Subject: Air gripper for our shaft assembly machines

We build small assembly machines and lease them to factories that run them hard. We need a slim air-driven gripper with two swinging fingers, worked by a cylinder, to lift 14 mm round steel shafts weighing up to 0.15 kg out of narrow nests. We expect to need 200 a year.

The gripper comes in square to the shaft. At 6 bar each jaw must press with 16 N. The air can reach 10 bar, and each finger must stand 2 N m about its pivot. The tips must open to at least 22 mm and may pass the shaft's centre by no more than 4 mm, because of the nest floor. The held shaft must come back to the same place within 0.2 mm.

Our brackets are 9 mm thick with a plain 16 mm hole, and tools clamp in them by an M16 x 1.5 thread. The shaft's centre must be at least 65 mm in front of the bracket. There the nests leave 35 mm across the open fingers and 25 mm the other way. Keep the whole tool under 240 mm long and 250 g. We supply air through 4 mm tubes from a 5/2 valve, and read the position with strap-on magnetic switches.

Duty is 30 picks a minute over two shifts, in oil mist. Operators do crash the tips. A fitter must be able to change damaged tips at the machine in five minutes, with nothing to set afterwards. Fitters carry 19 mm spanners and hex keys. The air parts must be catalogue items that more than one supplier can deliver.

We can pay about 250 euros each, complete. A jobbing shop that turns and mills will make them. It has no budget for dies or moulds, and one fitter does the assembly.

The designer's answer:

## What the nest and the bracket decide

The 16 mm bracket hole limits everything that passes through it. A nut for M16 x 1.5 must also slide over the part behind the thread, so that part can be only 14 mm round. The fingers must be long and thin, which makes jaw force the hard target.

I put the shaft's centre 44.5 mm ahead of the pivots. At that lever, 16 N is 0.71 N m per finger before losses. The 2 N m load case is 45 N at the jaw.

## Cylinder in line, 10 mm bore

A cylinder beside the fingers would take up the nest's 35 mm. In line behind the bracket, it has room. An ISO 6432 cylinder is sold by several makers, and buying it avoids honing and sealing a bore of our own, which the price would not carry.

| Bore | Push at 6 bar | Result |
|---|---|---|
| 8 mm | 30 N | about 12 N at the jaw, too weak |
| 10 mm | 47 N | 20 N at the jaw |
| 12 mm | 68 N | its M16 nose leaves no wall in a 14 mm tube |

I take 10 mm bore and 10 mm stroke, with a magnetic piston for the switches. Its M12 x 1.25 nose leaves a 1 mm wall in the tube.

## A wedge between two tails

Links from the rod to each finger would open the jaws positively, but they add pins and play inside an 8 mm slot. A flat wedge pushed between the finger tails needs no joints. It does need a spring to open the fingers.

| Half angle | Jaw force, friction 0.1 | Opening at the lips |
|---|---|---|
| 6° | about 28 N | about 19 mm, too small; can stick if the grease dries |
| 10° | 20 N | 23 mm |
| 15° | about 15 N, too weak | about 29 mm |

At 10°, each heel is pushed outward with 23.6 × 0.967 / 0.272 = 84 N, 12.9 mm behind the pivot. The forward push takes back 23.6 × 2.3 mm, which leaves 1.02 N m. The return spring takes about 0.12 N m and the pin about 0.015 N m, so 0.89 N m / 44.5 mm = 20 N. Blades 10 mm longer would press with only 16 N, and leave nothing for the drag of the cylinder's seals.

The jaws grip after 7.9 mm of stroke, with 2.1 mm in reserve. Empty, they stop 1.8 mm apart on the cylinder's own cushion.

The spring is a standard O-ring, 13.94 x 2.62, stretched round both tails. I estimate its pull on each tail at 4 N open and 11 N shut, still to be tested. It is FKM because it lies stretched in open air and oil.

## Keeping side load off the piston rod

One jaw often touches first. If the wedge sat on the 4 mm piston rod, 84 N at 61 mm from the nose would give 5100 N mm / 6.3 mm³ = 810 MPa, and the rod would bend.

So the wedge is the front of a separate push rod, ground to 10 g5, in a 10 mm reamed guide. When the jaws grip, 21 mm of its full round is in the guide. A collar on the piston rod sits in the push rod's T-slot with 0.3 mm of float to each side. The piston rod's end does the pushing; the collar only pulls back.

Worst guide play is 0.020 mm, and the heels bear 13 mm in front of the guided length. Under a side load the wedge can shift 0.010 + 0.020 × 13 / 21 = 0.022 mm there. Times 44.5 / 12.9, that moves the shaft up to 0.08 mm each way. A 9.98 mm push rod, with up to 0.029 mm of play, would allow 0.11 mm each way, and 0.22 mm in all misses the target.

## Fingers that survive crashes

A one-piece finger would mean pressing out a pivot pin after each crash. I split it into a lever that stays and a blade that comes off with one M3 screw. A nylon patch locks the screw, because thread lock would need time to cure at the machine. The patch wears each time the screw is turned out, so every spare blade comes with a new screw.

The lap face sets the blade in the closing direction, and two 3 mm dowels set the rest, so nothing needs adjusting. The dowels stand 3.5 mm into the blade. The open blades are 5 mm apart at their rear ends, so one can be drawn off inward with the other in place.

At 2 N m, the lever's section at the rear dowel sees 45 N × 37.5 mm / 16 mm³ = 105 MPa, even if it carries the load alone. The blade at its front dowel sees about 90 MPa. The blade pries over the lever's front edge, so its screw holds 45 N × 23.5 / 8.5 = 124 N, or 25 MPa. The pivot pin carries about 200 N over two shear faces, or 14 MPa. That a crash spoils the blade before the lever isn't shown, as the lever's stress is higher; the blade may need a weaker neck.

At 10 bar, with friction as low as 0.05, a finger reaches 2 N m and its heel presses on the wedge with about 180 N. On a 5 mm radius and a 7.3 mm line that is 420 MPa of contact pressure. With two shifts of sliding, both faces are hardened and ground.

## Materials and processes for 200 a year

With no dies or moulds, every made piece is cut from bar. The shop only turns and mills, so hardening, grinding and blackening must be bought outside.

| Piece | Material | Process | What it asks of the shape |
|---|---|---|---|
| Body | 42CrMo4 | turned, milled, blackened | guide, pilot and both threads cut in one chucking |
| Mounting nut | 11SMnPb30 | turned from hexagon bar, blackened | 19 mm flats |
| Rod collar | 11SMnPb30 | turned from hexagon bar, blackened | tapped through |
| Push rod | 16MnCr5 | turned, milled, hardened, ground | T-slot end left soft |
| Finger lever, 2 | 16MnCr5 | milled, hardened, ground | raised heel, so little is ground |
| Jaw blade, 2 | 42CrMo4, pre-hardened | milled | no heat treatment to warp the thin lip |

Cylinder, fittings, nose nut, rod nut, pins, dowels, screws and ring are bought.

## Air connections

Two M5 push-in fittings for 4 mm tube sit in line, 44 mm apart, behind the bracket. The rear port closes the jaws and the front one opens them. The only wiring on the tool is that of the strap-on switches.

## Assembly and service

1. Fit dowels, blade and patched screw to each lever.
2. Slide each finger into the slot from its side and press its pin home. The pin slips through the upper cheek and is tight only in the lower one, which rests on the anvil, so the fork is not squeezed.
3. Stretch the ring over the collar into its groove.
4. Put the tube through the bracket and run the mounting nut up.
5. Screw the fittings and the nose nut on the cylinder. Jam the rod collar against the rod nut, flush with the piston rod's end. Hook on the greased push rod, slide it in, and screw the cylinder up to its nose nut.

The 6 mm nose nut is the spacer that places the wedge. Turning the cylinder back by up to one turn aims the ports and, at nominal sizes, still leaves 0.8 mm of stroke in reserve. The wedge is greased through the open end of the slot, behind the tails.

## Check against the brief

| Target | Verdict |
|---|---|
| 14 mm shaft, 0.15 kg | met for slow moves: 2 × 16 N × 0.1 = 3.2 N against 1.5 N; fast moves to be tested |
| 16 N per jaw at 6 bar | to be tested; 20 N at friction 0.1 leaves 4 N for the drag of the cylinder's seals, but friction of 0.15 gives only 16 N before that drag, a miss that would call for a slimmer wedge and a longer stroke |
| 10 bar, 2 N m per finger | met, about 105 MPa, or 210 MPa at the dowel hole's edge, against a core yield near 600 MPa; if a nest holds the shaft off centre, one finger can take the whole push, at 10 bar with no friction 5.6 N m and about 300 MPa, or 600 MPa at that edge, which leaves no reserve, so this case is to be tested |
| Tips open 22 mm | 23 mm at nominal sizes, but not shown: a rod end 1 mm too far forward leaves just under 22 mm, so the cylinder's tolerances must be added up and the nose nut's thickness chosen to suit; to be tested |
| 4 mm past centre | met, 3 mm |
| Repeat within 0.2 mm | to be tested; guide play allows up to 0.08 mm each way, 0.16 mm in all if a side load changes direction, and pivot play, up to 0.040 mm at the lever, adds to it; its share must be worked out, and the lever's bore made closer if the total passes 0.2 mm |
| Bracket and M16 x 1.5 | met; the 16 mm pilot is turned to f7, at least 0.016 mm under size, and enters any hole that is not under 16 mm |
| 65 mm in front of the bracket | met, 65.5 mm |
| 35 x 25 mm in front | met, 30 mm (31 mm with the cylinder a full turn back) by 21 mm |
| 240 mm, 250 g | met, up to 203 mm and about 200 g |
| 4 mm tubes | met, both fittings take them |
| Magnetic switches | to be tested; gripped and empty are only 2.1 mm apart, or 0.8 mm with the cylinder a full turn back, to be compared with the switch's hysteresis |
| 30 picks a minute, two shifts, oil mist | life to be tested |
| Tips changed in five minutes | to be timed; one 2.5 mm key, nothing to set and no thread lock to cure |
| 19 mm spanners | met on both large nuts and the collar; changing the cylinder also takes 7 and 8 mm spanners for the rod nut and rod collar, so spare cylinders come with both already jammed on |
| Catalogue air parts | met for the ISO 6432 cylinder and M5 fittings, which several makers sell; open for the check valve |
| 250 euros | not costed; all parts, outside work and the check valve have to be priced; served by the bought cylinder, the O-ring spring, bar stock and blades that need no heat treatment |

Weak points that remain:

- If the ring breaks, the fingers no longer open. This stays open until the life test gives an interval for changing it.
- The cylinder must come off before the body can leave its bracket.
- The mounting nut bears on a ring only 1.1 mm wide. Its tightening torque must be worked out once the buyer names the bracket's material.

The grip also relaxes when air fails, because a 10° wedge does not lock, and a dropped shaft could hurt someone. That I do not accept: the rear port needs a pilot-operated check valve, with a hand vent for the air it traps, which adds to the price. So little air slowly leaks away past the piston seal; how long it holds the shaft is to be tested.

Until then, the hold when air fails is missed. The valve must be one that more than one maker sells, and its place at the port, its pilot line, size, mass and price have to be worked out; about 50 g is left for it. The model that follows does not have it, and that holds up its release.

design.py (build123d, millimetres) builds the pieces and their assembly, and ends with product, the parts list, where each made piece names the folder of its shop programs. Its other words: bodies: what moves as one, the first standing still; joins: how the copies of a body hold; joints: a tree, each at 0 in the pose drawn; stops: copies that meet at the end of a range; followers: pushed along until they touch; springs: their two ends; order: each copy with the way it comes from, and how far; show: about six seconds of the product at work; stands: false if it is held, hung or bolted down; mounted: what a wall, door or bench holds; part_of: the larger machine; yearly: how many are made in a year; spec: the ratings, loads, sizes and flows of such a product; drives: what moves each axis; tools: tool points with their payload; tolerances: datums, sizes and fits that matter, by piece.

FILE: design.py
"""Slim two-finger angular gripper on an ISO 6432 air cylinder.

The piston pushes a flat wedge between the tails of two levers, which closes the jaws on a 14 mm round part.
A stretched O-ring keeps the tails on the wedge and opens the jaws. X runs from the rear lug to the tips.
"""

from math import acos, cos, degrees, pi, radians, sin, sqrt, tan

from build123d import *


EDGE = 0.3  # broken edges and lead-ins
DRILL_POINT = 140  # blind holes end in the drill's point
POINT_SLOPE = tan(radians(90 - DRILL_POINT / 2))

# Cylinder, ISO 6432, bore 10, stroke 10
BORE, STROKE, ROD_D = 10, 10, 4
WORKING_BAR, HIGHEST_BAR = 6, 10
CYLINDER_L = 56  # between the shoulders
NOSE_D, NOSE_PITCH, NOSE_L, NOSE_CHAMFER = 12, 1.25, 12, 1  # ISO 6432 mounting thread, at both ends
LUG_W, LUG_HOLE_D, LUG_HOLE_BACK, LUG_CUT, LUG_TURNS = 8, 4, 2, 4, 8  # ISO 6432 pivot lug
CAP_D, CAP_L, PAD_W, PAD_BLEND_R = 15, 10, 8.8, 1
NECK_D, NECK_L, BEAD_D, BEAD_L = 11, 1.2, 11.6, 0.8
BARREL_D = 11.3
BARREL_L = CYLINDER_L - 2 * (CAP_L + NECK_L + BEAD_L)
PORT_D, PORT_PITCH, PORT_IN = 5, 0.8, 6  # M5 ports
PORT_DEPTH, AIRWAY_D, ROD_AIRWAY_D = 4, 2, 5.4
SPIGOT_L, ROLL_D, ROLL_L = 4, 9.2, 0.8  # the barrel is rolled into a groove of each spigot
CAP_SEAL_CORD, CAP_SEAL_ROOT_D, CAP_SEAL_GROOVE_W, CAP_SEAL_AT = 1, 8.4, 1.4, 2.3
ROD_SHOULDER, ROD_THREAD_L, ROD_PITCH = 16, 12, 0.7  # ISO 6432 rod end M4
ROD_BUSH_D, ROD_BUSH_L, ROD_BUSH_AT = 6, 8, 0.5
ROD_SEAL_D, ROD_SEAL_AT = 7.2, 8.5
PISTON_D, PISTON_L, PISTON_CORE_D, PISTON_PIN_D = 9.8, 12, 6.4, 3
PISTON_LAND, SEAL_GROOVE_W, SEAL_W, SEAL_SQUEEZE = 0.7, 2.3, 2, 0.2
MAGNET_D, MAGNET_L = 9.6, 3
WEAR_RING_L = PISTON_L - 4 * PISTON_LAND - 2 * SEAL_GROOVE_W - MAGNET_L
CUSHION_D, CUSHION_L, CUSHION_GRIP, RIVET_L = 7, 1, 0.1, 0.6
SLIDE_PLAY = 0.04

# Push-in fitting, M5 for 4 mm tube
FITTING_D, FITTING_H, GASKET_D, GASKET_T = 7.8, 12, 8, 0.5
RELEASE_LONG, RELEASE_SHORT, RELEASE_T, RELEASE_TOP = 10, 8.2, 1, 14
TUBE_HOLE_D = 4.2
STUD_L, STUD_HEX, TUBE_STOP = 3.2, 2.5, 2.5
CHAMBER_D, CHAMBER_FLOOR, RELEASE_STEM_D, RELEASE_FOOT = 6.2, 5, 5.4, 8.2
CHAMBER_TOP, RELEASE_PLAY, TUBE_SEAL_CORD = 10, 0.05, 1.2
GRAB_RING_AT, GRAB_RING_T, GRAB_RIM, GRAB_BORE, GRAB_DISH, GRAB_TEETH = 7.2, 0.15, 0.5, 3.8, 0.6, 6

# Nuts
NUT_AF, NUT_FACE_D = 19, 18.8
NOSE_NUT_T, MOUNT_NUT_T = 6, 6.5
NOSE_NUT_CHAMFER, MOUNT_NUT_CHAMFER = 30, 45  # degrees from the face
ROD_NUT_AF, ROD_NUT_T = 7, 2  # ISO 4035 M4

# Body, measured from its rear face
TUBE_D, TUBE_L = 14, 44
MOUNT_D, MOUNT_PITCH, MOUNT_THREAD_L = 16, 1.5, 9  # M16 x 1.5, through a 16 mm hole in the machine's bracket
RELIEF_D, RELIEF_W, PILOT_L = 13.4, 3, 3
HEAD_D, HEAD_L, COLLAR_L = 22, 24.5, 6
GROOVE_W = 4
GROOVE_D = 15.6
COLLAR_AF, CHEEK_AF, CHEEK_L = 19, 17, 13
SLOT_W, SLOT_WALL = 8, 1.5  # the slot ends in a half round, this far short of the collar's rear face
PIVOT_BACK, PIVOT_Y, OIL_HOLE_D = 3.5, 5, 2
NOSE_TAP_DEPTH = 8  # takes the 6 mm of the cylinder's nose that its nut leaves free
TUBE_BORE_D, TUBE_BORE_DEPTH, TUBE_POINT = 10.8, 33, 118  # the drill's point is the guide's lead-in
LEAD_SLOPE = tan(radians(90 - TUBE_POINT / 2))
GUIDE_D, GUIDE_END, GUIDE_DRILL_D, GUIDE_RUNOUT = 10, 63.6, 9.8, 0.6  # reamed for the push rod, right into the slot
RELIEF_AT = TUBE_L + MOUNT_THREAD_L
HEAD_AT = RELIEF_AT + RELIEF_W + PILOT_L
GROOVE_AT = HEAD_AT + COLLAR_L
BODY_L = HEAD_AT + HEAD_L
PIVOT_AT = BODY_L - PIVOT_BACK
SLOT_CENTRE = HEAD_AT + SLOT_WALL + SLOT_W / 2

# Rod collar, measured back from the face that is set flush with the piston rod's end
FLANGE_D, FLANGE_L, SLEEVE_D, SLEEVE_L, ROD_COLLAR_AF, ROD_COLLAR_L = 7.4, 2, 5.6, 3, 8, 8

# Push rod, measured from the floor of its T-slot, on which the piston rod's end pushes
GUIDE_PLAY, PUSH_AF = 0.011, 7.7  # the flats key it between the cheeks, hold grease and vent the tube
JOURNAL_D = GUIDE_D - GUIDE_PLAY
FLOAT, END_PLAY, LIP_L = 0.3, 0.2, 2.3  # the collar floats this far to each side, so the body alone guides the push rod
T_SLOT_W, T_SLOT_L, T_MOUTH_W = FLANGE_D + 2 * FLOAT, FLANGE_L + END_PLAY, SLEEVE_D + 2 * FLOAT
T_HEAD_L = T_SLOT_L + LIP_L
WEDGE_ANGLE, WEDGE_END, WEDGE_END_T = 10, 46.7, 2  # half angle, and where and how thick the ground flanks end
LEAD_L, LEAD_T = 1, 0.8  # the chisel nose parts the tails even when they lie against each other
WEDGE_SLOPE = tan(radians(WEDGE_ANGLE))

# Fingers, measured from the pivot: x toward the tip, y outward
PIN_D, PIVOT_PIN_L, DOWEL_L = 3, 16, 8  # ISO 8734 m6
PIN_PRESS, PIN_SLIP = 0.015, 0.01  # a pivot pin slips through the upper cheek and is tight in the lower one only
PIVOT_PLAY, SIDE_PLAY, DOWEL_PRESS, DOWEL_PLAY = 0.03, 0.08, 0.02, 0.02
DOWEL_TRAVEL, DOWEL_SLOT_EDGE = 0.3, 0.2  # the blade's rear dowel hole is a short slot, so that any blade fits any lever
FINGER_W = SLOT_W - SIDE_PLAY
TAIL_L, LEVER_L, LEVER_BACK, LAP_Y = 15, 21, 5.5, 1
BOSS_R, BLEND_R, TAIL_FACE = 3.5, 1.6, -2
TAIL_CORNER_R = 2  # leads the wedge in
HEEL_R, HEEL_BACK, HEEL_RISE = 5, 12, 0.4  # the raised, ground heel lies on the wedge along a line across its whole width
HEEL_Y = TAIL_FACE - HEEL_RISE + HEEL_R
RING_BACK, RING_SEAT_W = 12.5, 3
RING_SEAT_Y, RING_CROWN_R = 4.7, 5  # the seat is crowned, so that the ring leaves it before the lever's edges
SCREW_AT, DOWEL_OFFSET = 12.5, 5.5
DOWELS_AT = (SCREW_AT - DOWEL_OFFSET, SCREW_AT + DOWEL_OFFSET)
SCREW_D, SCREW_PITCH, SCREW_L, SCREW_HOLE_D = 3, 0.5, 8, 3.4  # ISO 4762 M3 x 8
SCREW_HEAD_D, SCREW_HEAD_H, SCREW_KEY, SCREW_KEY_DEPTH = 5.5, 3, 2.5, 1.65
KNURLS, KNURL_DEPTH, KNURL_L = 30, 0.1, 2.4
TANG_AT, TANG_CHAMFER = 4.2, 0.9  # the chamfer clears the lever's blend
BLADE_FACE, BLADE_BACK, SHOULDER_AT, SHOULDER_ANGLE = -3, 4.5, 23.5, 15
TIP_AT, TIP_W, BLADE_L = 34.5, 15, 47.5
BEVEL_AT, BEVEL_ANGLE, ROOT_R = 39.5, 16, 0.5
PART_D, PART_AT = 14, 44.5  # the seats form one circle when the fingers are parallel
RING_CORD = 2.6  # a 14 mm ring, stretched 11 to 21%

SPLAY = 3.7  # each finger, outward from parallel
PORT_ROLL, NOSE_NUT_ROLL, MOUNT_NUT_ROLL = 20, 6, 10
RELEASE_TURNS = (30, 5)
MOUNT_NUT_AT = 43.5
AXIS_Z = GROOVE_D / 2 + RING_CORD

# Places along the gripper
REAR_SHOULDER_X = NOSE_L
FRONT_SHOULDER_X = REAR_SHOULDER_X + CYLINDER_L
PORTS_X = (REAR_SHOULDER_X + PORT_IN, FRONT_SHOULDER_X - PORT_IN)
CAP_REACH = CAP_L + NECK_L + BEAD_L
PISTON_HOME_X = REAR_SHOULDER_X + CAP_REACH + SPIGOT_L + CUSHION_L
ROD_END_HOME_X = FRONT_SHOULDER_X + ROD_SHOULDER + ROD_THREAD_L
ROD_L = ROD_END_HOME_X - PISTON_HOME_X
BODY_X = FRONT_SHOULDER_X + NOSE_NUT_T  # the nose nut is the spacer; one turn back, to aim the ports, still leaves stroke to grip
PIVOT_X = BODY_X + PIVOT_AT
RING_X = BODY_X + GROOVE_AT + GROOVE_W / 2


def rod_end_x(splay):
    """Where the piston rod's end stands when both heels touch the wedge at this splay of the fingers."""
    turn = radians(splay)
    heel_x = PIVOT_X - HEEL_BACK * cos(turn) - HEEL_Y * sin(turn)
    heel_y = PIVOT_Y - HEEL_BACK * sin(turn) + HEEL_Y * cos(turn)
    return heel_x + (heel_y - HEEL_R / cos(radians(WEDGE_ANGLE)) - WEDGE_END_T / 2) / WEDGE_SLOPE - WEDGE_END


def closing(travel):
    """Degrees that each finger closes when the piston moves on by this travel."""
    splay = SPLAY
    for _ in range(8):
        miss = rod_end_x(splay) - rod_end_x(SPLAY) - travel
        splay += miss * WEDGE_SLOPE / radians(TAIL_L)
    return round(SPLAY - splay, 2)


PISTON_OUT = round(rod_end_x(SPLAY) - ROD_END_HOME_X, 2)
PISTON_X = PISTON_HOME_X + PISTON_OUT
PUSH_X = ROD_END_HOME_X + PISTON_OUT


def outline(*corners, plane=Plane.XY):
    """A closed polygon as a sketch."""
    with BuildSketch(plane) as sketch:
        with BuildLine():
            Polyline(*corners, close=True)
        make_face()
    return sketch.sketch


def band(inner_d, outer_d, start, length):
    """The half section of a plain ring on X."""
    return outline((start, inner_d / 2), (start + length, inner_d / 2), (start + length, outer_d / 2), (start, outer_d / 2))


def lip_section(inner_d, outer_d):
    """The half section of a U-cup seal whose lips point to +X."""
    low, high = inner_d / 2, outer_d / 2
    middle, lip = (low + high) / 2, (high - low) / 4
    return outline((0, low + SEAL_SQUEEZE), (SEAL_W, low), (SEAL_W, low + lip), (SEAL_W / 2, middle),
                   (SEAL_W, high - lip), (SEAL_W, high), (0, high - SEAL_SQUEEZE))


def plain_ring(inner_d, outer_d, length):
    with BuildPart() as ring:
        revolve(band(inner_d, outer_d, 0, length), Axis.X)
    return ring.part


def o_ring(bore, cord):
    with BuildPart() as ring:
        Torus((bore + cord) / 2, cord / 2)
    return ring.part


def hex_nut(thickness, thread_d, chamfer_angle):
    """A thin nut on X, chamfered on both sides, with two flats square to Z."""
    face, corner, hole = NUT_FACE_D / 2, NUT_AF / sqrt(3) + EDGE, thread_d / 2
    drop = (corner - face) * tan(radians(chamfer_angle))
    with BuildPart() as nut:
        with BuildSketch(Plane.YZ):
            RegularPolygon(NUT_AF / 2, 6, major_radius=False)
        extrude(amount=thickness)
        revolve(outline((0, hole + EDGE), (EDGE, hole), (thickness - EDGE, hole), (thickness, hole + EDGE),
                        (thickness, face), (thickness - drop, corner), (drop, corner), (0, face)), Axis.X, mode=Mode.INTERSECT)
    return nut.part


def dowel_pin(length):
    with BuildPart() as pin:
        Cylinder(PIN_D / 2, length, align=(Align.CENTER, Align.CENTER, Align.MIN))
        chamfer(pin.edges().filter_by(GeomType.CIRCLE), EDGE)
    return pin.part


# ---------------------------------------------------------------- made pieces


def make_body():
    """Tube, mounting thread and slotted head in one; the origin is the middle of the rear face."""
    tube, mount, head = TUBE_D / 2, MOUNT_D / 2, HEAD_D / 2
    groove_end = GROOVE_AT + GROOVE_W
    with BuildPart() as body:
        revolve(outline((0, 0), (0, tube - EDGE / 2), (EDGE / 2, tube), (TUBE_L, tube), (TUBE_L + mount - tube, mount), (HEAD_AT, mount),
                        (HEAD_AT, head - EDGE), (HEAD_AT + EDGE, head), (GROOVE_AT, head), (GROOVE_AT, GROOVE_D / 2),
                        (groove_end, GROOVE_D / 2), (groove_end, head), (BODY_L - EDGE, head), (BODY_L, head - EDGE), (BODY_L, 0)), Axis.X)
        # round-bottomed thread relief
        with BuildSketch() as relief:
            with Locations((RELIEF_AT + RELIEF_W / 2, (RELIEF_D + RELIEF_W) / 2)):
                Circle(RELIEF_W / 2)
        revolve(relief.sketch, Axis.X, mode=Mode.SUBTRACT)
        # thread for the cylinder's nose, room for the rod collar, and the push rod's guide with its lead-in
        drilled = GUIDE_END + GUIDE_RUNOUT
        revolve(outline((0, 0), (0, NOSE_D / 2), (NOSE_TAP_DEPTH, NOSE_D / 2), (NOSE_TAP_DEPTH, TUBE_BORE_D / 2),
                        (TUBE_BORE_DEPTH, TUBE_BORE_D / 2), (TUBE_BORE_DEPTH + (TUBE_BORE_D - GUIDE_D) / 2 * LEAD_SLOPE, GUIDE_D / 2),
                        (GUIDE_END, GUIDE_D / 2), (GUIDE_END, GUIDE_DRILL_D / 2), (drilled, GUIDE_DRILL_D / 2),
                        (drilled + GUIDE_DRILL_D / 2 * POINT_SLOPE, 0)), Axis.X, mode=Mode.SUBTRACT)
        # spanner flats on the collar, lower flats on the cheeks
        for side in (1, -1):
            extrude(outline((HEAD_AT, side * head), (HEAD_AT, side * COLLAR_AF / 2), (BODY_L - CHEEK_L, side * COLLAR_AF / 2),
                            (BODY_L - CHEEK_L, side * CHEEK_AF / 2), (BODY_L, side * CHEEK_AF / 2), (BODY_L, side * head), plane=Plane.XZ),
                    amount=head, both=True, mode=Mode.SUBTRACT)
        # slot for both fingers; its round end stays open behind the tails, and the wedge's flanks are greased there
        with BuildSketch(Plane.XZ):
            SlotCenterPoint((BODY_L, 0), (SLOT_CENTRE, 0), SLOT_W)
        extrude(amount=HEAD_D, both=True, mode=Mode.SUBTRACT)
        # pivot holes, a slip fit in the upper cheek and a press fit in the lower, and an oil hole between them
        with Locations((PIVOT_AT, PIVOT_Y, CHEEK_AF / 2), (PIVOT_AT, -PIVOT_Y, CHEEK_AF / 2)):
            CounterSinkHole((PIN_D + PIN_SLIP) / 2, PIN_D / 2 + EDGE, depth=CHEEK_AF / 2, counter_sink_angle=90)
            Hole((PIN_D - PIN_PRESS) / 2)
        with Locations((PIVOT_AT, 0, CHEEK_AF / 2)):
            CounterSinkHole(OIL_HOLE_D / 2, OIL_HOLE_D / 2 + EDGE, depth=CHEEK_AF / 2, counter_sink_angle=90)
    return body.part


def make_mounting_nut():
    return hex_nut(MOUNT_NUT_T, MOUNT_D, MOUNT_NUT_CHAMFER)


def make_rod_collar():
    """Tapped through and jammed by the rod nut; its flange only draws the push rod back."""
    flange, sleeve, face, hexagon = FLANGE_D / 2, SLEEVE_D / 2, ROD_COLLAR_AF / 2, -FLANGE_L - SLEEVE_L
    corner = ROD_COLLAR_AF / sqrt(3) + EDGE
    with BuildPart() as collar:
        with BuildSketch(Plane.YZ):
            RegularPolygon(ROD_COLLAR_AF / 2, 6, major_radius=False)
        extrude(amount=-ROD_COLLAR_L)
        revolve(outline((0, ROD_D / 2), (0, flange - EDGE), (-EDGE, flange), (-FLANGE_L, flange), (-FLANGE_L, sleeve), (hexagon, sleeve),
                        (hexagon, corner), (corner - face + EDGE - ROD_COLLAR_L, corner), (-ROD_COLLAR_L, face - EDGE), (-ROD_COLLAR_L, ROD_D / 2)),
                Axis.X, mode=Mode.INTERSECT)
    return collar.part


def wedge_side(stock=0):
    """One side of the wedge, from beyond the journal to the nose's land; stock is left on the flank for grinding."""
    start, end = JOURNAL_D / 2 + EDGE, WEDGE_END_T / 2
    overrun = stock * LEAD_L / (end - LEAD_T / 2 - WEDGE_SLOPE * LEAD_L)
    return [(WEDGE_END - (start - end) / WEDGE_SLOPE, start + stock), (WEDGE_END - overrun, end + stock + overrun * WEDGE_SLOPE),
            (WEDGE_END + LEAD_L, LEAD_T / 2)]


def make_push_rod():
    """A ground plunger with a T-slot at its rear and a flat wedge at its front; it goes in either way up."""
    journal, tip = JOURNAL_D / 2, WEDGE_END + LEAD_L
    with BuildPart() as rod:
        revolve(outline((-T_HEAD_L, 0), (-T_HEAD_L, journal - EDGE), (EDGE - T_HEAD_L, journal), (tip, journal), (tip, 0)), Axis.X)
        # flats
        with Locations(*[(0, 0, side * (PUSH_AF + GUIDE_D) / 2) for side in (1, -1)]):
            Box(3 * tip, GUIDE_D, GUIDE_D, mode=Mode.SUBTRACT)
        # flanks and nose
        for side in (1, -1):
            corners = [*wedge_side(), (tip, GUIDE_D)]
            extrude(outline(*[(x, side * y) for x, y in corners]), amount=GUIDE_D, both=True, mode=Mode.SUBTRACT)
        # T-slot for the rod collar
        for length, width in ((T_SLOT_L, T_SLOT_W), (T_HEAD_L, T_MOUTH_W)):
            Box(length, width, GUIDE_D, align=(Align.MAX, Align.CENTER, Align.CENTER), mode=Mode.SUBTRACT)
    return rod.part


def lever_outline(stock=0):
    """The lever seen along its pivot; stock is left on the heel for grinding."""
    heel = HEEL_R + stock
    heel_start = (sqrt(heel**2 - (HEEL_Y - TAIL_FACE) ** 2) - HEEL_BACK, TAIL_FACE)
    heel_end = (-TAIL_L, HEEL_Y - sqrt(heel**2 - (TAIL_L - HEEL_BACK) ** 2))
    with BuildSketch() as sketch:
        with BuildLine():
            Polyline(heel_start, (0, TAIL_FACE), (0, LAP_Y), (LEVER_L, LAP_Y), (LEVER_L, LEVER_BACK), (-TAIL_L, LEVER_BACK), heel_end)
            RadiusArc(heel_start, heel_end, heel)
        make_face()
        Circle(BOSS_R)
        fillet(sketch.vertices().sort_by_distance(heel_end)[0], TAIL_CORNER_R)
        roots = [heel_start, (-sqrt(BOSS_R**2 - TAIL_FACE**2), TAIL_FACE), (sqrt(BOSS_R**2 - LAP_Y**2), LAP_Y)]
        for root in roots:
            fillet(sketch.vertices().sort_by_distance(root)[0], BLEND_R)
    return sketch.sketch


def make_finger_lever():
    back = Plane((0, LEVER_BACK, 0), x_dir=(1, 0, 0), z_dir=(0, 1, 0))
    with BuildPart() as lever:
        extrude(lever_outline(), amount=FINGER_W / 2, both=True)
        Hole((PIN_D + PIVOT_PLAY) / 2)
        # lead-ins for the slot and the pin
        chamfer(lever.faces().filter_by(Axis.Z).edges(), EDGE)
        # seat for the return ring
        with BuildSketch() as seat:
            with Locations((-RING_BACK, RING_SEAT_Y + RING_SEAT_W)):
                SlotOverall(2 * RING_SEAT_W, RING_SEAT_W, rotation=90)
        revolve(seat.sketch, Axis((0, RING_SEAT_Y - RING_CROWN_R, 0), (1, 0, 0)), mode=Mode.SUBTRACT)
        with Locations(back):
            with Locations(*[(x, 0) for x in DOWELS_AT]):
                CounterSinkHole((PIN_D - DOWEL_PRESS) / 2, PIN_D / 2 + EDGE, depth=LEVER_BACK - LAP_Y, counter_sink_angle=90)
            with Locations((SCREW_AT, 0)):
                CounterSinkHole(SCREW_HOLE_D / 2, SCREW_HOLE_D / 2 + EDGE / 2, depth=LEVER_BACK - LAP_Y, counter_sink_angle=90)
    return lever.part


SHOULDER_TOP = SHOULDER_AT + (BLADE_BACK - LAP_Y) * tan(radians(SHOULDER_ANGLE))
LIP_BACK = BLADE_BACK - (BLADE_L - BEVEL_AT) * tan(radians(BEVEL_ANGLE))


def make_jaw_blade():
    lap = Plane((0, LAP_Y, 0), x_dir=(1, 0, 0), z_dir=(0, 1, 0))
    with BuildPart() as blade:
        # tang and shank
        extrude(outline((TANG_AT, BLADE_FACE), (TIP_AT, BLADE_FACE), (TIP_AT, BLADE_BACK), (SHOULDER_TOP, BLADE_BACK), (SHOULDER_AT, LAP_Y),
                        (TANG_AT + TANG_CHAMFER, LAP_Y), (TANG_AT, LAP_Y - TANG_CHAMFER)), amount=FINGER_W / 2, both=True)
        # wide tip, bevelled to a thin lip
        extrude(outline((TIP_AT, BLADE_FACE), (BLADE_L, BLADE_FACE), (BLADE_L, LIP_BACK), (BEVEL_AT, BLADE_BACK), (TIP_AT, BLADE_BACK)),
                amount=TIP_W / 2, both=True)
        roots = [(SHOULDER_AT, LAP_Y, 0), *[(TIP_AT, (BLADE_FACE + BLADE_BACK) / 2, side * FINGER_W / 2) for side in (1, -1)]]
        fillet([blade.edges().sort_by_distance(root)[0] for root in roots], ROOT_R)
        with Locations((PART_AT, -PIVOT_Y)):
            Hole(PART_D / 2)
        # the rear dowel sets only the blade's direction
        with BuildSketch(lap):
            with Locations((DOWELS_AT[0], 0)):
                SlotCenterToCenter(DOWEL_TRAVEL, PIN_D + DOWEL_PLAY)
        extrude(amount=BLADE_FACE - LAP_Y, mode=Mode.SUBTRACT)
        chamfer(blade.faces().filter_by(Axis.Y).sort_by_distance((SCREW_AT, LAP_Y, 0))[0].inner_wires().edges(), DOWEL_SLOT_EDGE)
        with Locations(lap):
            with Locations((DOWELS_AT[1], 0)):
                CounterSinkHole((PIN_D + DOWEL_PLAY) / 2, PIN_D / 2 + EDGE, depth=LAP_Y - BLADE_FACE, counter_sink_angle=90)
            with Locations((SCREW_AT, 0)):
                Hole(SCREW_D / 2, depth=LAP_Y - BLADE_FACE)
    return blade.part


# ---------------------------------------------------------------- the bought cylinder


def cap_blank():
    """What both end caps share; the origin is the middle of the shoulder, and the barrel lies toward +X."""
    bead, bore, seal = CAP_L + NECK_L, BORE / 2, CAP_REACH + CAP_SEAL_AT - CAP_SEAL_GROOVE_W / 2
    end = CAP_REACH + SPIGOT_L
    with BuildPart() as cap:
        with BuildSketch(Plane.YZ) as section:
            Circle(CAP_D / 2)
            Rectangle(PAD_W, CAP_D / 2, align=(Align.CENTER, Align.MIN))
            fillet(section.vertices().group_by(Axis.Y)[-2], PAD_BLEND_R)
            fillet(section.vertices().group_by(Axis.Y)[-1], EDGE)
        extrude(amount=CAP_L)
        chamfer(cap.faces().sort_by(Axis.X)[-1].edges(), EDGE / 2)
        # neck, bead and the spigot with its two grooves
        revolve(outline((CAP_L, 0), (CAP_L, NECK_D / 2 + EDGE), (CAP_L + EDGE, NECK_D / 2), (bead - EDGE, NECK_D / 2), (bead, BEAD_D / 2),
                        (CAP_REACH - EDGE / 2, BEAD_D / 2), (CAP_REACH, BEAD_D / 2 - EDGE / 2), (CAP_REACH, ROLL_D / 2),
                        (CAP_REACH + ROLL_L, ROLL_D / 2), (CAP_REACH + ROLL_L, bore), (end - EDGE, bore), (end, bore - EDGE), (end, 0)), Axis.X)
        revolve(band(CAP_SEAL_ROOT_D, BORE + 1, seal, CAP_SEAL_GROOVE_W), Axis.X, mode=Mode.SUBTRACT)
        # mounting thread
        revolve(outline((0, 0), (0, NOSE_D / 2), (NOSE_CHAMFER - NOSE_L, NOSE_D / 2), (-NOSE_L, NOSE_D / 2 - NOSE_CHAMFER), (-NOSE_L, 0)), Axis.X)
        with Locations((PORT_IN, 0, CAP_D / 2)):
            CounterBoreHole(AIRWAY_D / 2, PORT_D / 2, PORT_DEPTH, depth=CAP_D / 2 + AIRWAY_D / 4)
        # a slot lets the air past the seated cushion
        with Locations((end, 0, 0)):
            Box(1, AIRWAY_D / 2, BORE + 1, mode=Mode.SUBTRACT)
    return cap.part


def make_rear_cap():
    with BuildPart() as cap:
        add(cap_blank())
        revolve(band(0, AIRWAY_D, PORT_IN - AIRWAY_D / 4, CAP_REACH + SPIGOT_L), Axis.X, mode=Mode.SUBTRACT)
        # the lug's M12 x 1.25 thread lies bare; its turns are drawn as rings
        flank = 3 * NOSE_PITCH / 8
        half, bottom = NOSE_PITCH / 8, NOSE_D / 2 - (flank - NOSE_PITCH / 16) * sqrt(3)
        top = bottom + flank * sqrt(3)
        for turn in range(LUG_TURNS):
            root = (turn + 1) * NOSE_PITCH - NOSE_L
            revolve(outline((root - half, bottom), (root + half, bottom), (root + half + flank, top), (root - half - flank, top)), Axis.X, mode=Mode.SUBTRACT)
        with Locations(*[(LUG_CUT, side * (LUG_W + CAP_D) / 2, 0) for side in (1, -1)]):
            Box(NOSE_L + LUG_CUT + 1, CAP_D, 2 * CAP_D, align=(Align.MAX, Align.CENTER, Align.CENTER), mode=Mode.SUBTRACT)
        for side in (1, -1):
            with Locations(Plane((-LUG_HOLE_BACK, side * LUG_W / 2, 0), z_dir=(0, side, 0))):
                CounterSinkHole(LUG_HOLE_D / 2, LUG_HOLE_D / 2 + EDGE, depth=LUG_W / 2, counter_sink_angle=90)
    return cap.part


def make_front_cap():
    with BuildPart() as cap:
        add(cap_blank())
        revolve(band(0, ROD_AIRWAY_D, -NOSE_L, NOSE_L + CAP_REACH + SPIGOT_L), Axis.X, mode=Mode.SUBTRACT)
        revolve(band(0, ROD_BUSH_D, -ROD_BUSH_AT - ROD_BUSH_L, ROD_BUSH_L), Axis.X, mode=Mode.SUBTRACT)
        revolve(band(0, ROD_SEAL_D, -ROD_SEAL_AT - SEAL_GROOVE_W, SEAL_GROOVE_W), Axis.X, mode=Mode.SUBTRACT)
    return cap.part


def make_barrel():
    outer, bore, roll = BARREL_D / 2, BORE / 2, ROLL_D / 2
    with BuildPart() as barrel:
        revolve(outline((0, roll), (ROLL_L, roll), (ROLL_L, bore), (BARREL_L - ROLL_L, bore), (BARREL_L - ROLL_L, roll), (BARREL_L, roll),
                        (BARREL_L, outer), (0, outer)), Axis.X)
        fillet(barrel.edges().filter_by(GeomType.CIRCLE).group_by(SortBy.RADIUS)[-1], EDGE)
    return barrel.part


def make_cap_seal():
    return o_ring(CAP_SEAL_ROOT_D, CAP_SEAL_CORD)


def make_rod_bush():
    return plain_ring(ROD_D + SLIDE_PLAY, ROD_BUSH_D, ROD_BUSH_L)


def make_rod_seal():
    with BuildPart() as seal:
        revolve(lip_section(ROD_D - 2 * SEAL_SQUEEZE, ROD_SEAL_D + 2 * SEAL_SQUEEZE), Axis.X)
    return seal.part


def make_piston_rod():
    """The origin is on the piston's rear face, where the rod is riveted over."""
    rod, pin = ROD_D / 2, PISTON_PIN_D / 2
    with BuildPart() as piston_rod:
        revolve(outline((-RIVET_L, 0), (-RIVET_L, rod), (0, rod), (rod - pin, pin), (PISTON_L, pin), (PISTON_L, rod),
                        (ROD_L - EDGE, rod), (ROD_L, rod - EDGE), (ROD_L, 0)), Axis.X)
    return piston_rod.part


def make_piston():
    rod, pin = ROD_D / 2, PISTON_PIN_D / 2
    with BuildPart() as piston:
        revolve(outline((0, rod), (rod - pin, pin), (PISTON_L, pin), (PISTON_L, PISTON_D / 2), (0, PISTON_D / 2)), Axis.X)
        for start, width in ((PISTON_LAND, SEAL_GROOVE_W), (2 * PISTON_LAND + SEAL_GROOVE_W, MAGNET_L + WEAR_RING_L),
                             (PISTON_L - PISTON_LAND - SEAL_GROOVE_W, SEAL_GROOVE_W)):
            revolve(band(PISTON_CORE_D, BORE, start, width), Axis.X, mode=Mode.SUBTRACT)
    return piston.part


def make_piston_seal():
    with BuildPart() as seal:
        revolve(lip_section(PISTON_CORE_D - 2 * SEAL_SQUEEZE, BORE + 2 * SEAL_SQUEEZE), Axis.X)
    return seal.part


def make_magnet_ring():
    return plain_ring(PISTON_CORE_D, MAGNET_D, MAGNET_L)


def make_wear_ring():
    return plain_ring(PISTON_CORE_D, BORE - SLIDE_PLAY, WEAR_RING_L)


def make_cushion_ring():
    return plain_ring(ROD_D - CUSHION_GRIP, CUSHION_D, CUSHION_L)


def make_nose_nut():
    return hex_nut(NOSE_NUT_T, NOSE_D, NOSE_NUT_CHAMFER)


# ---------------------------------------------------------------- the bought fittings, on Z from the port's face


def make_fitting_body():
    outer, stud, chamber, mouth = FITTING_D / 2, PORT_D / 2, CHAMBER_D / 2, RELEASE_STEM_D / 2 + RELEASE_PLAY
    with BuildPart() as fitting:
        revolve(outline((0, -STUD_L), (stud - EDGE, -STUD_L), (stud, EDGE - STUD_L), (stud, GASKET_T), (outer, GASKET_T),
                        (outer, FITTING_H - EDGE), (outer - EDGE, FITTING_H), (mouth, FITTING_H), (mouth, CHAMBER_TOP), (chamber, CHAMBER_TOP),
                        (chamber, CHAMBER_FLOOR), (TUBE_HOLE_D / 2, CHAMBER_FLOOR), (TUBE_HOLE_D / 2, TUBE_STOP), (0, TUBE_STOP), plane=Plane.XZ), Axis.Z)
        # the key socket is also the airway
        with BuildSketch():
            RegularPolygon(STUD_HEX / 2, 6, major_radius=False)
        extrude(amount=STUD_L + 1, both=True, mode=Mode.SUBTRACT)
    return fitting.part


def make_release_ring():
    hole, stem, barb = TUBE_HOLE_D / 2, RELEASE_STEM_D / 2, CHAMBER_D / 2 - RELEASE_PLAY
    with BuildPart() as ring:
        with BuildSketch(Plane.XY.offset(RELEASE_TOP - RELEASE_T)):
            Ellipse(RELEASE_LONG / 2, RELEASE_SHORT / 2)
        extrude(amount=RELEASE_T)
        fillet(ring.edges().group_by(Axis.Z)[-1], EDGE)
        revolve(outline((0, RELEASE_FOOT), (hole + EDGE, RELEASE_FOOT), (barb, CHAMBER_TOP), (stem, CHAMBER_TOP),
                        (stem, RELEASE_TOP - RELEASE_T), (0, RELEASE_TOP - RELEASE_T), plane=Plane.XZ), Axis.Z)
        with Locations((0, 0, RELEASE_TOP)):
            CounterSinkHole(hole, hole + EDGE / 2, counter_sink_angle=90)
    return ring.part


def make_grab_ring():
    rim, root, tooth = CHAMBER_D / 2, CHAMBER_D / 2 - GRAB_RIM, GRAB_BORE / 2
    with BuildPart() as ring:
        revolve(outline((rim, 0), (rim, GRAB_RING_T), (root, GRAB_RING_T), (tooth, GRAB_RING_T - GRAB_DISH), (tooth, -GRAB_DISH), (root, 0),
                        plane=Plane.XZ), Axis.Z)
        with PolarLocations(tooth, GRAB_TEETH):
            Box(2 * GRAB_DISH, EDGE, 3 * GRAB_DISH, mode=Mode.SUBTRACT)
    return ring.part


def make_tube_seal():
    return o_ring(CHAMBER_D - 2 * TUBE_SEAL_CORD, TUBE_SEAL_CORD)


def make_port_gasket():
    with BuildPart() as gasket:
        with BuildSketch():
            Circle(GASKET_D / 2)
            Circle(PORT_D / 2, mode=Mode.SUBTRACT)
        extrude(amount=GASKET_T)
    return gasket.part


# ---------------------------------------------------------------- standard parts


def make_rod_nut():
    with BuildPart() as nut:
        with BuildSketch():
            RegularPolygon(ROD_NUT_AF / 2, 6, major_radius=False)
            Circle(ROD_D / 2, mode=Mode.SUBTRACT)
        extrude(amount=ROD_NUT_T)
    return nut.part


def make_pivot_pin():
    return dowel_pin(PIVOT_PIN_L)


def make_blade_dowel():
    return dowel_pin(DOWEL_L)


def make_blade_screw():
    with BuildPart() as screw:
        revolve(outline((0, -SCREW_L), (SCREW_D / 2 - EDGE, -SCREW_L), (SCREW_D / 2, EDGE - SCREW_L), (SCREW_D / 2, 0), (SCREW_HEAD_D / 2, 0),
                        (SCREW_HEAD_D / 2, SCREW_HEAD_H - EDGE), (SCREW_HEAD_D / 2 - EDGE, SCREW_HEAD_H), (0, SCREW_HEAD_H), plane=Plane.XZ), Axis.Z)
        with BuildSketch(Plane.XY.offset(SCREW_HEAD_H)):
            RegularPolygon(SCREW_KEY / 2, 6, major_radius=False)
        extrude(amount=-SCREW_KEY_DEPTH, mode=Mode.SUBTRACT)
        # straight knurl
        with BuildSketch():
            with PolarLocations(SCREW_HEAD_D / 2, KNURLS):
                RegularPolygon(KNURL_DEPTH, 4)
        extrude(amount=KNURL_L, mode=Mode.SUBTRACT)
    return screw.part


def make_return_ring():
    """As it lies stretched: round the groove in both cheeks, and over the crowned seat of each tail."""
    crown_y = PIVOT_Y - RING_BACK * sin(radians(SPLAY)) + RING_SEAT_Y * cos(radians(SPLAY)) - RING_CROWN_R
    wrap = degrees(acos((GROOVE_D / 2 - RING_CROWN_R) / crown_y))
    with BuildPart() as ring:
        with BuildLine() as path:
            cheeks = [CenterArc((0, 0), (GROOVE_D + RING_CORD) / 2, turn + wrap - 90, 180 - 2 * wrap) for turn in (0, 180)]
            tails = [CenterArc((0, side * crown_y), RING_CROWN_R + RING_CORD / 2, side * 90 - wrap, 2 * wrap) for side in (1, -1)]
            for k in (0, 1):
                Line(cheeks[k] @ 1, tails[k] @ 0)
                Line(tails[k] @ 1, cheeks[1 - k] @ 0)
        with BuildSketch(path.wire() ^ 0):
            Circle(RING_CORD / 2)
        sweep(path=path.wire())
    return ring.part


def on_axis(x, roll=0):
    return Pos(x, 0, AXIS_Z) * Rot(roll, 0, 0)

REVERSED, Z_TO_X, Z_TO_Y = Rot(0, 0, 180), Rot(0, 90, 0), Rot(-90, 0, 0)
CAPS = (on_axis(REAR_SHOULDER_X, PORT_ROLL), on_axis(FRONT_SHOULDER_X, PORT_ROLL) * REVERSED)
PORTS = [on_axis(x, PORT_ROLL) * Pos(0, 0, CAP_D / 2) for x in PORTS_X]
FINGERS = [on_axis(PIVOT_X, roll) * Pos(0, PIVOT_Y, 0) * Rot(0, 0, SPLAY) for roll in (0, 180)]  # far, near

if __name__ == "__main__":
    lever, blade, screw, dowel, pin = make_finger_lever(), make_jaw_blade(), make_blade_screw(), make_blade_dowel(), make_pivot_pin()
    cap_seal, piston_seal, cushion = make_cap_seal(), make_piston_seal(), make_cushion_ring()
    fitting, release, grab, tube_seal, gasket = make_fitting_body(), make_release_ring(), make_grab_ring(), make_tube_seal(), make_port_gasket()
    magnet_x = PISTON_X + 2 * PISTON_LAND + SEAL_GROOVE_W
    assembly = Compound(children=[
        on_axis(BODY_X) * make_body(),  # Body-1
        on_axis(BODY_X + MOUNT_NUT_AT, MOUNT_NUT_ROLL) * make_mounting_nut(),  # Mounting nut-1
        *[on_axis(PIVOT_X) * Pos(0, y, -PIVOT_PIN_L / 2) * pin for y in (PIVOT_Y, -PIVOT_Y)],  # Pivot pin
        on_axis(RING_X) * Z_TO_X * make_return_ring(),  # Return ring-1
        *[finger * lever for finger in FINGERS],  # Finger lever
        *[finger * blade for finger in FINGERS],  # Jaw blade
        *[finger * Pos(x, LEVER_BACK - DOWEL_L, 0) * Z_TO_Y * dowel for finger in FINGERS for x in DOWELS_AT],  # Blade dowel
        *[finger * Pos(SCREW_AT, LEVER_BACK, 0) * Z_TO_Y * screw for finger in FINGERS],  # Blade screw
        on_axis(PUSH_X) * make_push_rod(),  # Push rod-1
        on_axis(PUSH_X) * make_rod_collar(),  # Rod collar-1
        on_axis(PUSH_X - ROD_COLLAR_L - ROD_NUT_T) * Z_TO_X * make_rod_nut(),  # Rod nut-1
        on_axis(FRONT_SHOULDER_X, NOSE_NUT_ROLL) * make_nose_nut(),  # Nose nut-1
        CAPS[0] * make_rear_cap(),  # Rear cap-1
        CAPS[1] * make_front_cap(),  # Front cap-1
        on_axis(REAR_SHOULDER_X + CAP_REACH) * make_barrel(),  # Barrel-1
        *[cap * Pos(CAP_REACH + CAP_SEAL_AT, 0, 0) * Z_TO_X * cap_seal for cap in CAPS],  # Cap seal
        on_axis(FRONT_SHOULDER_X + ROD_BUSH_AT) * make_rod_bush(),  # Rod bush-1
        on_axis(FRONT_SHOULDER_X + ROD_SEAL_AT + SEAL_GROOVE_W) * REVERSED * make_rod_seal(),  # Rod seal-1
        on_axis(PISTON_X) * make_piston_rod(),  # Piston rod-1
        on_axis(PISTON_X) * make_piston(),  # Piston-1
        on_axis(PISTON_X + PISTON_LAND + SEAL_GROOVE_W) * REVERSED * piston_seal,  # Piston seal-1
        on_axis(PISTON_X + PISTON_L - PISTON_LAND - SEAL_GROOVE_W) * piston_seal,  # Piston seal-2
        on_axis(magnet_x) * make_magnet_ring(),  # Magnet ring-1
        on_axis(magnet_x + MAGNET_L) * make_wear_ring(),  # Wear ring-1
        *[on_axis(x) * cushion for x in (PISTON_X - CUSHION_L, PISTON_X + PISTON_L)],  # Cushion ring
        *[port * fitting for port in PORTS],  # Fitting body
        *[port * Rot(0, 0, turn) * release for port, turn in zip(PORTS, RELEASE_TURNS)],  # Release ring
        *[port * Pos(0, 0, GRAB_RING_AT) * grab for port in PORTS],  # Grab ring
        *[port * Pos(0, 0, CHAMBER_FLOOR + TUBE_SEAL_CORD / 2) * tube_seal for port in PORTS],  # Tube seal
        *[port * gasket for port in PORTS],  # Port gasket
    ])


def thread(male, d, pitch, start, end):
    return {"male": male, "d": d, "pitch": pitch, "from": list(start), "to": list(end)}


def bought(name, material, finish, grams, *threads):
    return {"bought": name, "material": material, "finish": finish, "grams": grams, **({"threads": list(threads)} if threads else {})}


def place(location, *point):
    return [round(v, 3) for v in (location * Pos(*point)).position]


def finger_copies(k):
    return [f"Finger lever-{k}", f"Jaw blade-{k}", f"Blade dowel-{2 * k - 1}", f"Blade dowel-{2 * k}", f"Blade screw-{k}"]


def finger_steps(k):
    lever, blade, *dowels, screw = finger_copies(k)
    out = list(FINGERS[k - 1].y_axis.direction)
    return [{"put": [lever]}, {"put": dowels, "from": out, "travel": 12},
            {"put": [blade], "from": [-v for v in out], "travel": 12}, {"put": [screw], "from": out, "travel": 12}]


CYLINDER = "pneumatic cylinder ISO 6432, double acting, bore 10, stroke 10, 10 bar"
BRIGHT_STEEL, GREY_STEEL, CLEAR_ANODISED, POLYURETHANE = "#8f8b7d steel", "#757068 steel", "#b6b4a8 aluminium", "#d8b040 plastic"
FITTING = "push-in fitting M5 for 4 mm tube"
CYLINDER_CASE = ["Rear cap-1", "Front cap-1", "Barrel-1", "Cap seal-1", "Cap seal-2", "Rod bush-1", "Rod seal-1"]
CYLINDER_OUTPUT = ["Piston rod-1", "Piston-1", "Piston seal-1", "Piston seal-2", "Magnet ring-1", "Wear ring-1", "Cushion ring-1", "Cushion ring-2"]
FITTING_PARTS = ["Fitting body", "Release ring", "Grab ring", "Tube seal", "Port gasket"]
PORT_THREAD = thread(False, PORT_D, PORT_PITCH, (PORT_IN, 0, CAP_D / 2), (PORT_IN, 0, CAP_D / 2 - PORT_DEPTH))
RING_SEATS = [place(finger, -RING_BACK, RING_SEAT_Y, 0) for finger in FINGERS]
HEEL_TOUCH = place(Pos(-HEEL_BACK, HEEL_Y) * Rot(0, 0, -WEDGE_ANGLE), 0, -HEEL_R, 0)
TANG_Y = (BLADE_FACE + LAP_Y) / 2
PORT_WAY = list(PORTS[0].z_axis.direction)
TRAVEL = [-PISTON_OUT, round(STROKE - PISTON_OUT, 2)]
SWING = [closing(travel) for travel in TRAVEL]
GRIP_TRAVEL = round(rod_end_x(0) - rod_end_x(SPLAY), 2)
THRUST_PER_BAR = pi / 4 * BORE**2 / 10
THRUST, JAW_FORCE = round(WORKING_BAR * THRUST_PER_BAR), 16  # newtons

product = {
    "name": "Pneumatic two-finger angular gripper",
    "yearly": 200,
    "pieces": {
        "Body": {"folder": "body", "material": "alloy steel 42CrMo4", "finish": "blackened steel",
                 "threads": [thread(False, NOSE_D, NOSE_PITCH, (0, 0, 0), (NOSE_TAP_DEPTH, 0, 0)),
                             thread(True, MOUNT_D, MOUNT_PITCH, (TUBE_L, 0, 0), (RELIEF_AT, 0, 0))]},
        "Mounting nut": {"folder": "mounting_nut", "material": "free-cutting steel 11SMnPb30", "finish": "blackened steel",
                         "threads": [thread(False, MOUNT_D, MOUNT_PITCH, (0, 0, 0), (MOUNT_NUT_T, 0, 0))]},
        "Rod collar": {"folder": "rod_collar", "material": "free-cutting steel 11SMnPb30", "finish": "blackened steel",
                       "threads": [thread(False, ROD_D, ROD_PITCH, (0, 0, 0), (-ROD_COLLAR_L, 0, 0))]},
        "Push rod": {"folder": "push_rod", "material": "case-hardening steel 16MnCr5", "finish": GREY_STEEL},
        "Finger lever": {"folder": "finger_lever", "material": "case-hardening steel 16MnCr5", "finish": BRIGHT_STEEL},
        "Jaw blade": {"folder": "jaw_blade", "material": "alloy steel 42CrMo4", "finish": GREY_STEEL},  # pre-hardened bar, about 30 HRC
        "Pivot pin": bought("ISO8734 3x16 hardened dowel pin", "bearing steel 100Cr6", BRIGHT_STEEL, 0.9),
        "Blade dowel": bought("ISO8734 3x8 hardened dowel pin", "bearing steel 100Cr6", BRIGHT_STEEL, 0.4),
        "Blade screw": {"bought": "ISO4762 M3x8", "finish": "#58534a steel"},  # with a nylon locking patch
        "Rod nut": {"bought": "ISO4035 M4"},
        # FKM, since the ring lies stretched in open air and oil
        "Return ring": bought("O-ring 13.94 x 2.62 (AS568-113) FKM 75, stretched as return spring", "rubber FKM", "black rubber", 0.5),
        "Nose nut": bought("DIN 439 thin nut M12x1.25, 19 across flats", "mild steel S235", "#a0a29c zinc steel", 9,
                           thread(False, NOSE_D, NOSE_PITCH, (0, 0, 0), (NOSE_NUT_T, 0, 0))),
        "Rear cap": bought(CYLINDER, "aluminium 6061-T6", CLEAR_ANODISED, 7.5, PORT_THREAD),
        "Front cap": bought(CYLINDER, "aluminium 6061-T6", CLEAR_ANODISED, 7.5, PORT_THREAD, thread(True, NOSE_D, NOSE_PITCH, (0, 0, 0), (-NOSE_L, 0, 0))),
        "Barrel": bought(CYLINDER, "stainless steel 304", "#a8a498 stainless steel", 5.6),
        "Cap seal": bought(CYLINDER, "rubber NBR", "black rubber", 0.03),
        "Rod bush": bought(CYLINDER, "sintered bronze", "bronze", 0.9),
        "Rod seal": bought(CYLINDER, "TPU", POLYURETHANE, 0.06),
        "Piston rod": bought(CYLINDER, "stainless steel 303", "stainless steel", 6.1,
                             thread(True, ROD_D, ROD_PITCH, (ROD_L - ROD_THREAD_L, 0, 0), (ROD_L, 0, 0))),
        "Piston": bought(CYLINDER, "aluminium 6061-T6", "aluminium", 1.1),
        "Piston seal": bought(CYLINDER, "TPU", POLYURETHANE, 0.1),
        "Magnet ring": bought(CYLINDER, "bonded ferrite", "dark grey plastic", 0.45),
        "Wear ring": bought(CYLINDER, "acetal (POM)", "white plastic", 0.1),
        "Cushion ring": bought(CYLINDER, "TPU", POLYURETHANE, 0.03),
        "Fitting body": bought(FITTING, "brass CW617N", "nickel", 3, thread(True, PORT_D, PORT_PITCH, (0, 0, GASKET_T), (0, 0, -STUD_L))),
        "Release ring": bought(FITTING, "acetal (POM)", "#1478d2 plastic", 0.15),
        "Grab ring": bought(FITTING, "stainless spring steel 301", "stainless steel", 0.02),
        "Tube seal": bought(FITTING, "rubber NBR", "black rubber", 0.02),
        "Port gasket": bought(FITTING, "rubber NBR", "black rubber", 0.02),
    },
    "bodies": {"frame": ["Body-1"], "piston": [*CYLINDER_OUTPUT, "Rod nut-1", "Rod collar-1", "Push rod-1"],
               "far finger": finger_copies(1), "near finger": finger_copies(2)},
    "joins": [*[[f"Pivot pin-{k}", "Body-1", "press"] for k in (1, 2)],
              *[[f"Cushion ring-{k}", "Piston rod-1", "press"] for k in (1, 2)],
              *[[f"Blade dowel-{k}", f"Finger lever-{(k + 1) // 2}", "press"] for k in (1, 2, 3, 4)]],
    "joints": [{"name": "stroke", "type": "slide", "on": "frame", "moves": "piston", "at": [PISTON_X, 0, AXIS_Z], "axis": [1, 0, 0], "range": TRAVEL},
               *[{"name": f"{name} jaw", "type": "hinge", "on": "frame", "moves": f"{name} finger",
                  "at": [PIVOT_X, side * PIVOT_Y, AXIS_Z], "axis": [0, 0, -side], "range": SWING} for name, side in (("far", 1), ("near", -1))]],
    "stops": [{"joint": "stroke", "at": TRAVEL[0], "between": ["Cushion ring-1", "Rear cap-1"]},
              {"joint": "stroke", "at": TRAVEL[1], "between": ["Cushion ring-2", "Front cap-1"]}],
    "followers": [{"joint": "far jaw", "between": ["Finger lever-1", "Push rod-1"], "toward": -1},
                  {"joint": "near jaw", "between": ["Finger lever-2", "Push rod-1"], "toward": -1}],
    # the ring is a closed loop round both tails, and pulls each inward with 4 N when open and 11 N when shut
    "springs": [{"copy": "Return ring-1", "from": ["far finger", RING_SEATS[0]], "to": ["near finger", RING_SEATS[1]]}],
    # Supply: air at 6 bar from the host's 5/2 valve, by two 4 mm tubes. The rear port closes the jaws and the front port opens them.
    # The gripper has no electric part; the host may strap switches to the barrel to read the piston's magnet, and owns the stop circuit.
    # rated and peak are the push at 6 and 10 bar before friction; the return stroke gives 40 N at 6 bar
    "drives": [{"joint": "stroke", "by": ["Barrel-1", "Piston-1"], "rated": THRUST, "peak": int(HIGHEST_BAR * THRUST_PER_BAR), "speed": 100}],
    "tools": [{"on": "Jaw blade-1", "at": place(FINGERS[0], PART_AT, PART_D / 2 - PIVOT_Y, 0), "payload_kg": 0.15}],
    "order": [
        {"put": ["Body-1"]},
        {"group": "far finger", "steps": finger_steps(1)},
        {"put": ["@far finger"], "from": [0, 1, 0], "travel": 20},
        {"put": ["Pivot pin-1"], "from": [0, 0, 1], "travel": 25},  # the lower cheek lies on the press's anvil, so the fork takes no load
        {"group": "near finger", "steps": finger_steps(2)},
        {"put": ["@near finger"], "from": [0, -1, 0], "travel": 20},
        {"put": ["Pivot pin-2"], "from": [0, 0, 1], "travel": 25},
        {"put": ["Return ring-1"], "from": [-1, 0, 0], "travel": 75},  # it is stretched over the collar on its way
        {"put": ["Mounting nut-1"], "from": [-1, 0, 0], "travel": 55},
        {"group": "drive", "steps": [
            {"put": [*CYLINDER_CASE, *CYLINDER_OUTPUT]},
            *[{"put": [f"{part}-{k}" for part in FITTING_PARTS], "from": PORT_WAY, "travel": 10} for k in (1, 2)],
            {"put": ["Nose nut-1"], "from": [1, 0, 0], "travel": 35},
            {"put": ["Rod nut-1"], "from": [1, 0, 0], "travel": 15},
            {"put": ["Rod collar-1"], "from": [1, 0, 0], "travel": 15},  # run on until the rod's end meets a flat plate on its face, then jammed
            {"put": ["Push rod-1"], "from": [0, 0, 1], "travel": 15}]},
        # the greased push rod slides in with its flats along the cheeks; the cylinder alone turns, for the last 6 mm
        {"put": ["@drive"], "from": [-1, 0, 0], "travel": 80},
    ],
    "show": [{"move": {"stroke": travel}, "seconds": seconds} for travel, seconds in (
        (TRAVEL[0], 0.5), (TRAVEL[0], 0.6), (GRIP_TRAVEL, 0.7), (GRIP_TRAVEL, 0.7), (TRAVEL[0], 0.6), (TRAVEL[0], 0.5),
        (TRAVEL[1], 0.8), (TRAVEL[1], 0.8), (0, 0.8))],
    "tolerances": {
        "Body": {"general": "ISO 2768-mK", "datums": [[HEAD_AT, 0, (MOUNT_D + COLLAR_AF) / 4], [HEAD_AT - PILOT_L / 2, 0, MOUNT_D / 2]],
                 "features": [{"at": [HEAD_AT - PILOT_L / 2, 0, MOUNT_D / 2], "size": [-0.034, -0.016]},  # f7, for the bracket's hole
                              {"at": [TUBE_L, 0, 0], "d": GUIDE_D, "size": "H6", "position": 0.03, "ra": 0.8},
                              {"at": [NOSE_TAP_DEPTH / 2, 0, 0], "d": NOSE_D, "position": 0.1},
                              {"at": [0, 0, (NOSE_D + TUBE_D) / 4], "place": 0.05},
                              *[{"at": [PIVOT_AT, y, side * (SLOT_W + CHEEK_AF) / 4], "size": "H7", "position": 0.04}
                                for y in (PIVOT_Y, -PIVOT_Y) for side in (1, -1)],
                              *[{"at": [BODY_L - CHEEK_L / 2, PIVOT_Y, side * SLOT_W / 2], "place": 0.015} for side in (1, -1)]]},
        "Push rod": {"general": "ISO 2768-fH", "datums": [[WEDGE_END / 4, JOURNAL_D / 2, 0], [0, 0, 0]],
                     "features": [{"at": [WEDGE_END / 4, JOURNAL_D / 2, 0], "size": [0, 0.006], "ra": 0.4},  # 10 g5
                                  *[{"at": [WEDGE_END - STROKE, side * (WEDGE_END_T / 2 + STROKE * WEDGE_SLOPE), 0], "place": 0.01, "ra": 0.4}
                                    for side in (1, -1)]]},
        "Rod collar": {"general": "ISO 2768-fH"},
        "Finger lever": {"general": "ISO 2768-fH", "datums": [[SCREW_AT + SCREW_D, LAP_Y, 0], [0, (PIN_D + PIVOT_PLAY) / 2, 0]],
                         "features": [{"at": [0, 0, 0], "size": "H7", "ra": 0.4},
                                      {"at": HEEL_TOUCH, "size": [-0.02, 0.02], "position": 0.03, "ra": 0.4},
                                      *[{"at": [x, (LAP_Y + LEVER_BACK) / 2, 0], "size": [-0.01, 0.01], "position": 0.06} for x in DOWELS_AT],
                                      *[{"at": [-TAIL_L / 2, LAP_Y, side * FINGER_W / 2], "place": 0.01} for side in (1, -1)]]},
        "Jaw blade": {"general": "ISO 2768-mK", "datums": [[SCREW_AT + SCREW_D, LAP_Y, 0], [DOWELS_AT[1], TANG_Y, (PIN_D + DOWEL_PLAY) / 2]],
                      "features": [{"at": [DOWELS_AT[1], TANG_Y, 0], "size": "H8"},
                                   {"at": [DOWELS_AT[0] - (DOWEL_TRAVEL + PIN_D + DOWEL_PLAY) / 2, TANG_Y, 0], "size": "H9", "position": 0.06},
                                   {"at": [PART_AT, PART_D / 2 - PIVOT_Y, 0], "size": "H10", "position": 0.1}]},
    },
    "stands": False,
    "mounted": ["Body-1"],  # the mounting nut clamps the machine's bracket, about 9 mm thick, against the collar
    "part_of": "assembly machine",
    "spec": {
        "grams": 200,
        "size": [201, None, None],
        "mates": [["Body-1", "M16x1.5"]],
        "work": [{"drive": "stroke", "by": "fluid", "out": "far jaw", "travel": 7.5, "newtons": JAW_FORCE * PART_AT, "rated": THRUST}],
        "loads": [{"in": "Barrel-1", "bar": HIGHEST_BAR}, *[{"joint": jaw, "newton_metres": 2} for jaw in ("far jaw", "near jaw")]],
        "flows": [{"of": "air", "bar": WORKING_BAR, "in": place(port, 0, 0, RELEASE_TOP - 1), "out": place(on_axis(x), 0, 0, CUSHION_D / 2), "bore": 1.5}
                  for port, x in zip(PORTS, (PISTON_HOME_X, PISTON_X + PISTON_L + STROKE / 2))],
    },
}
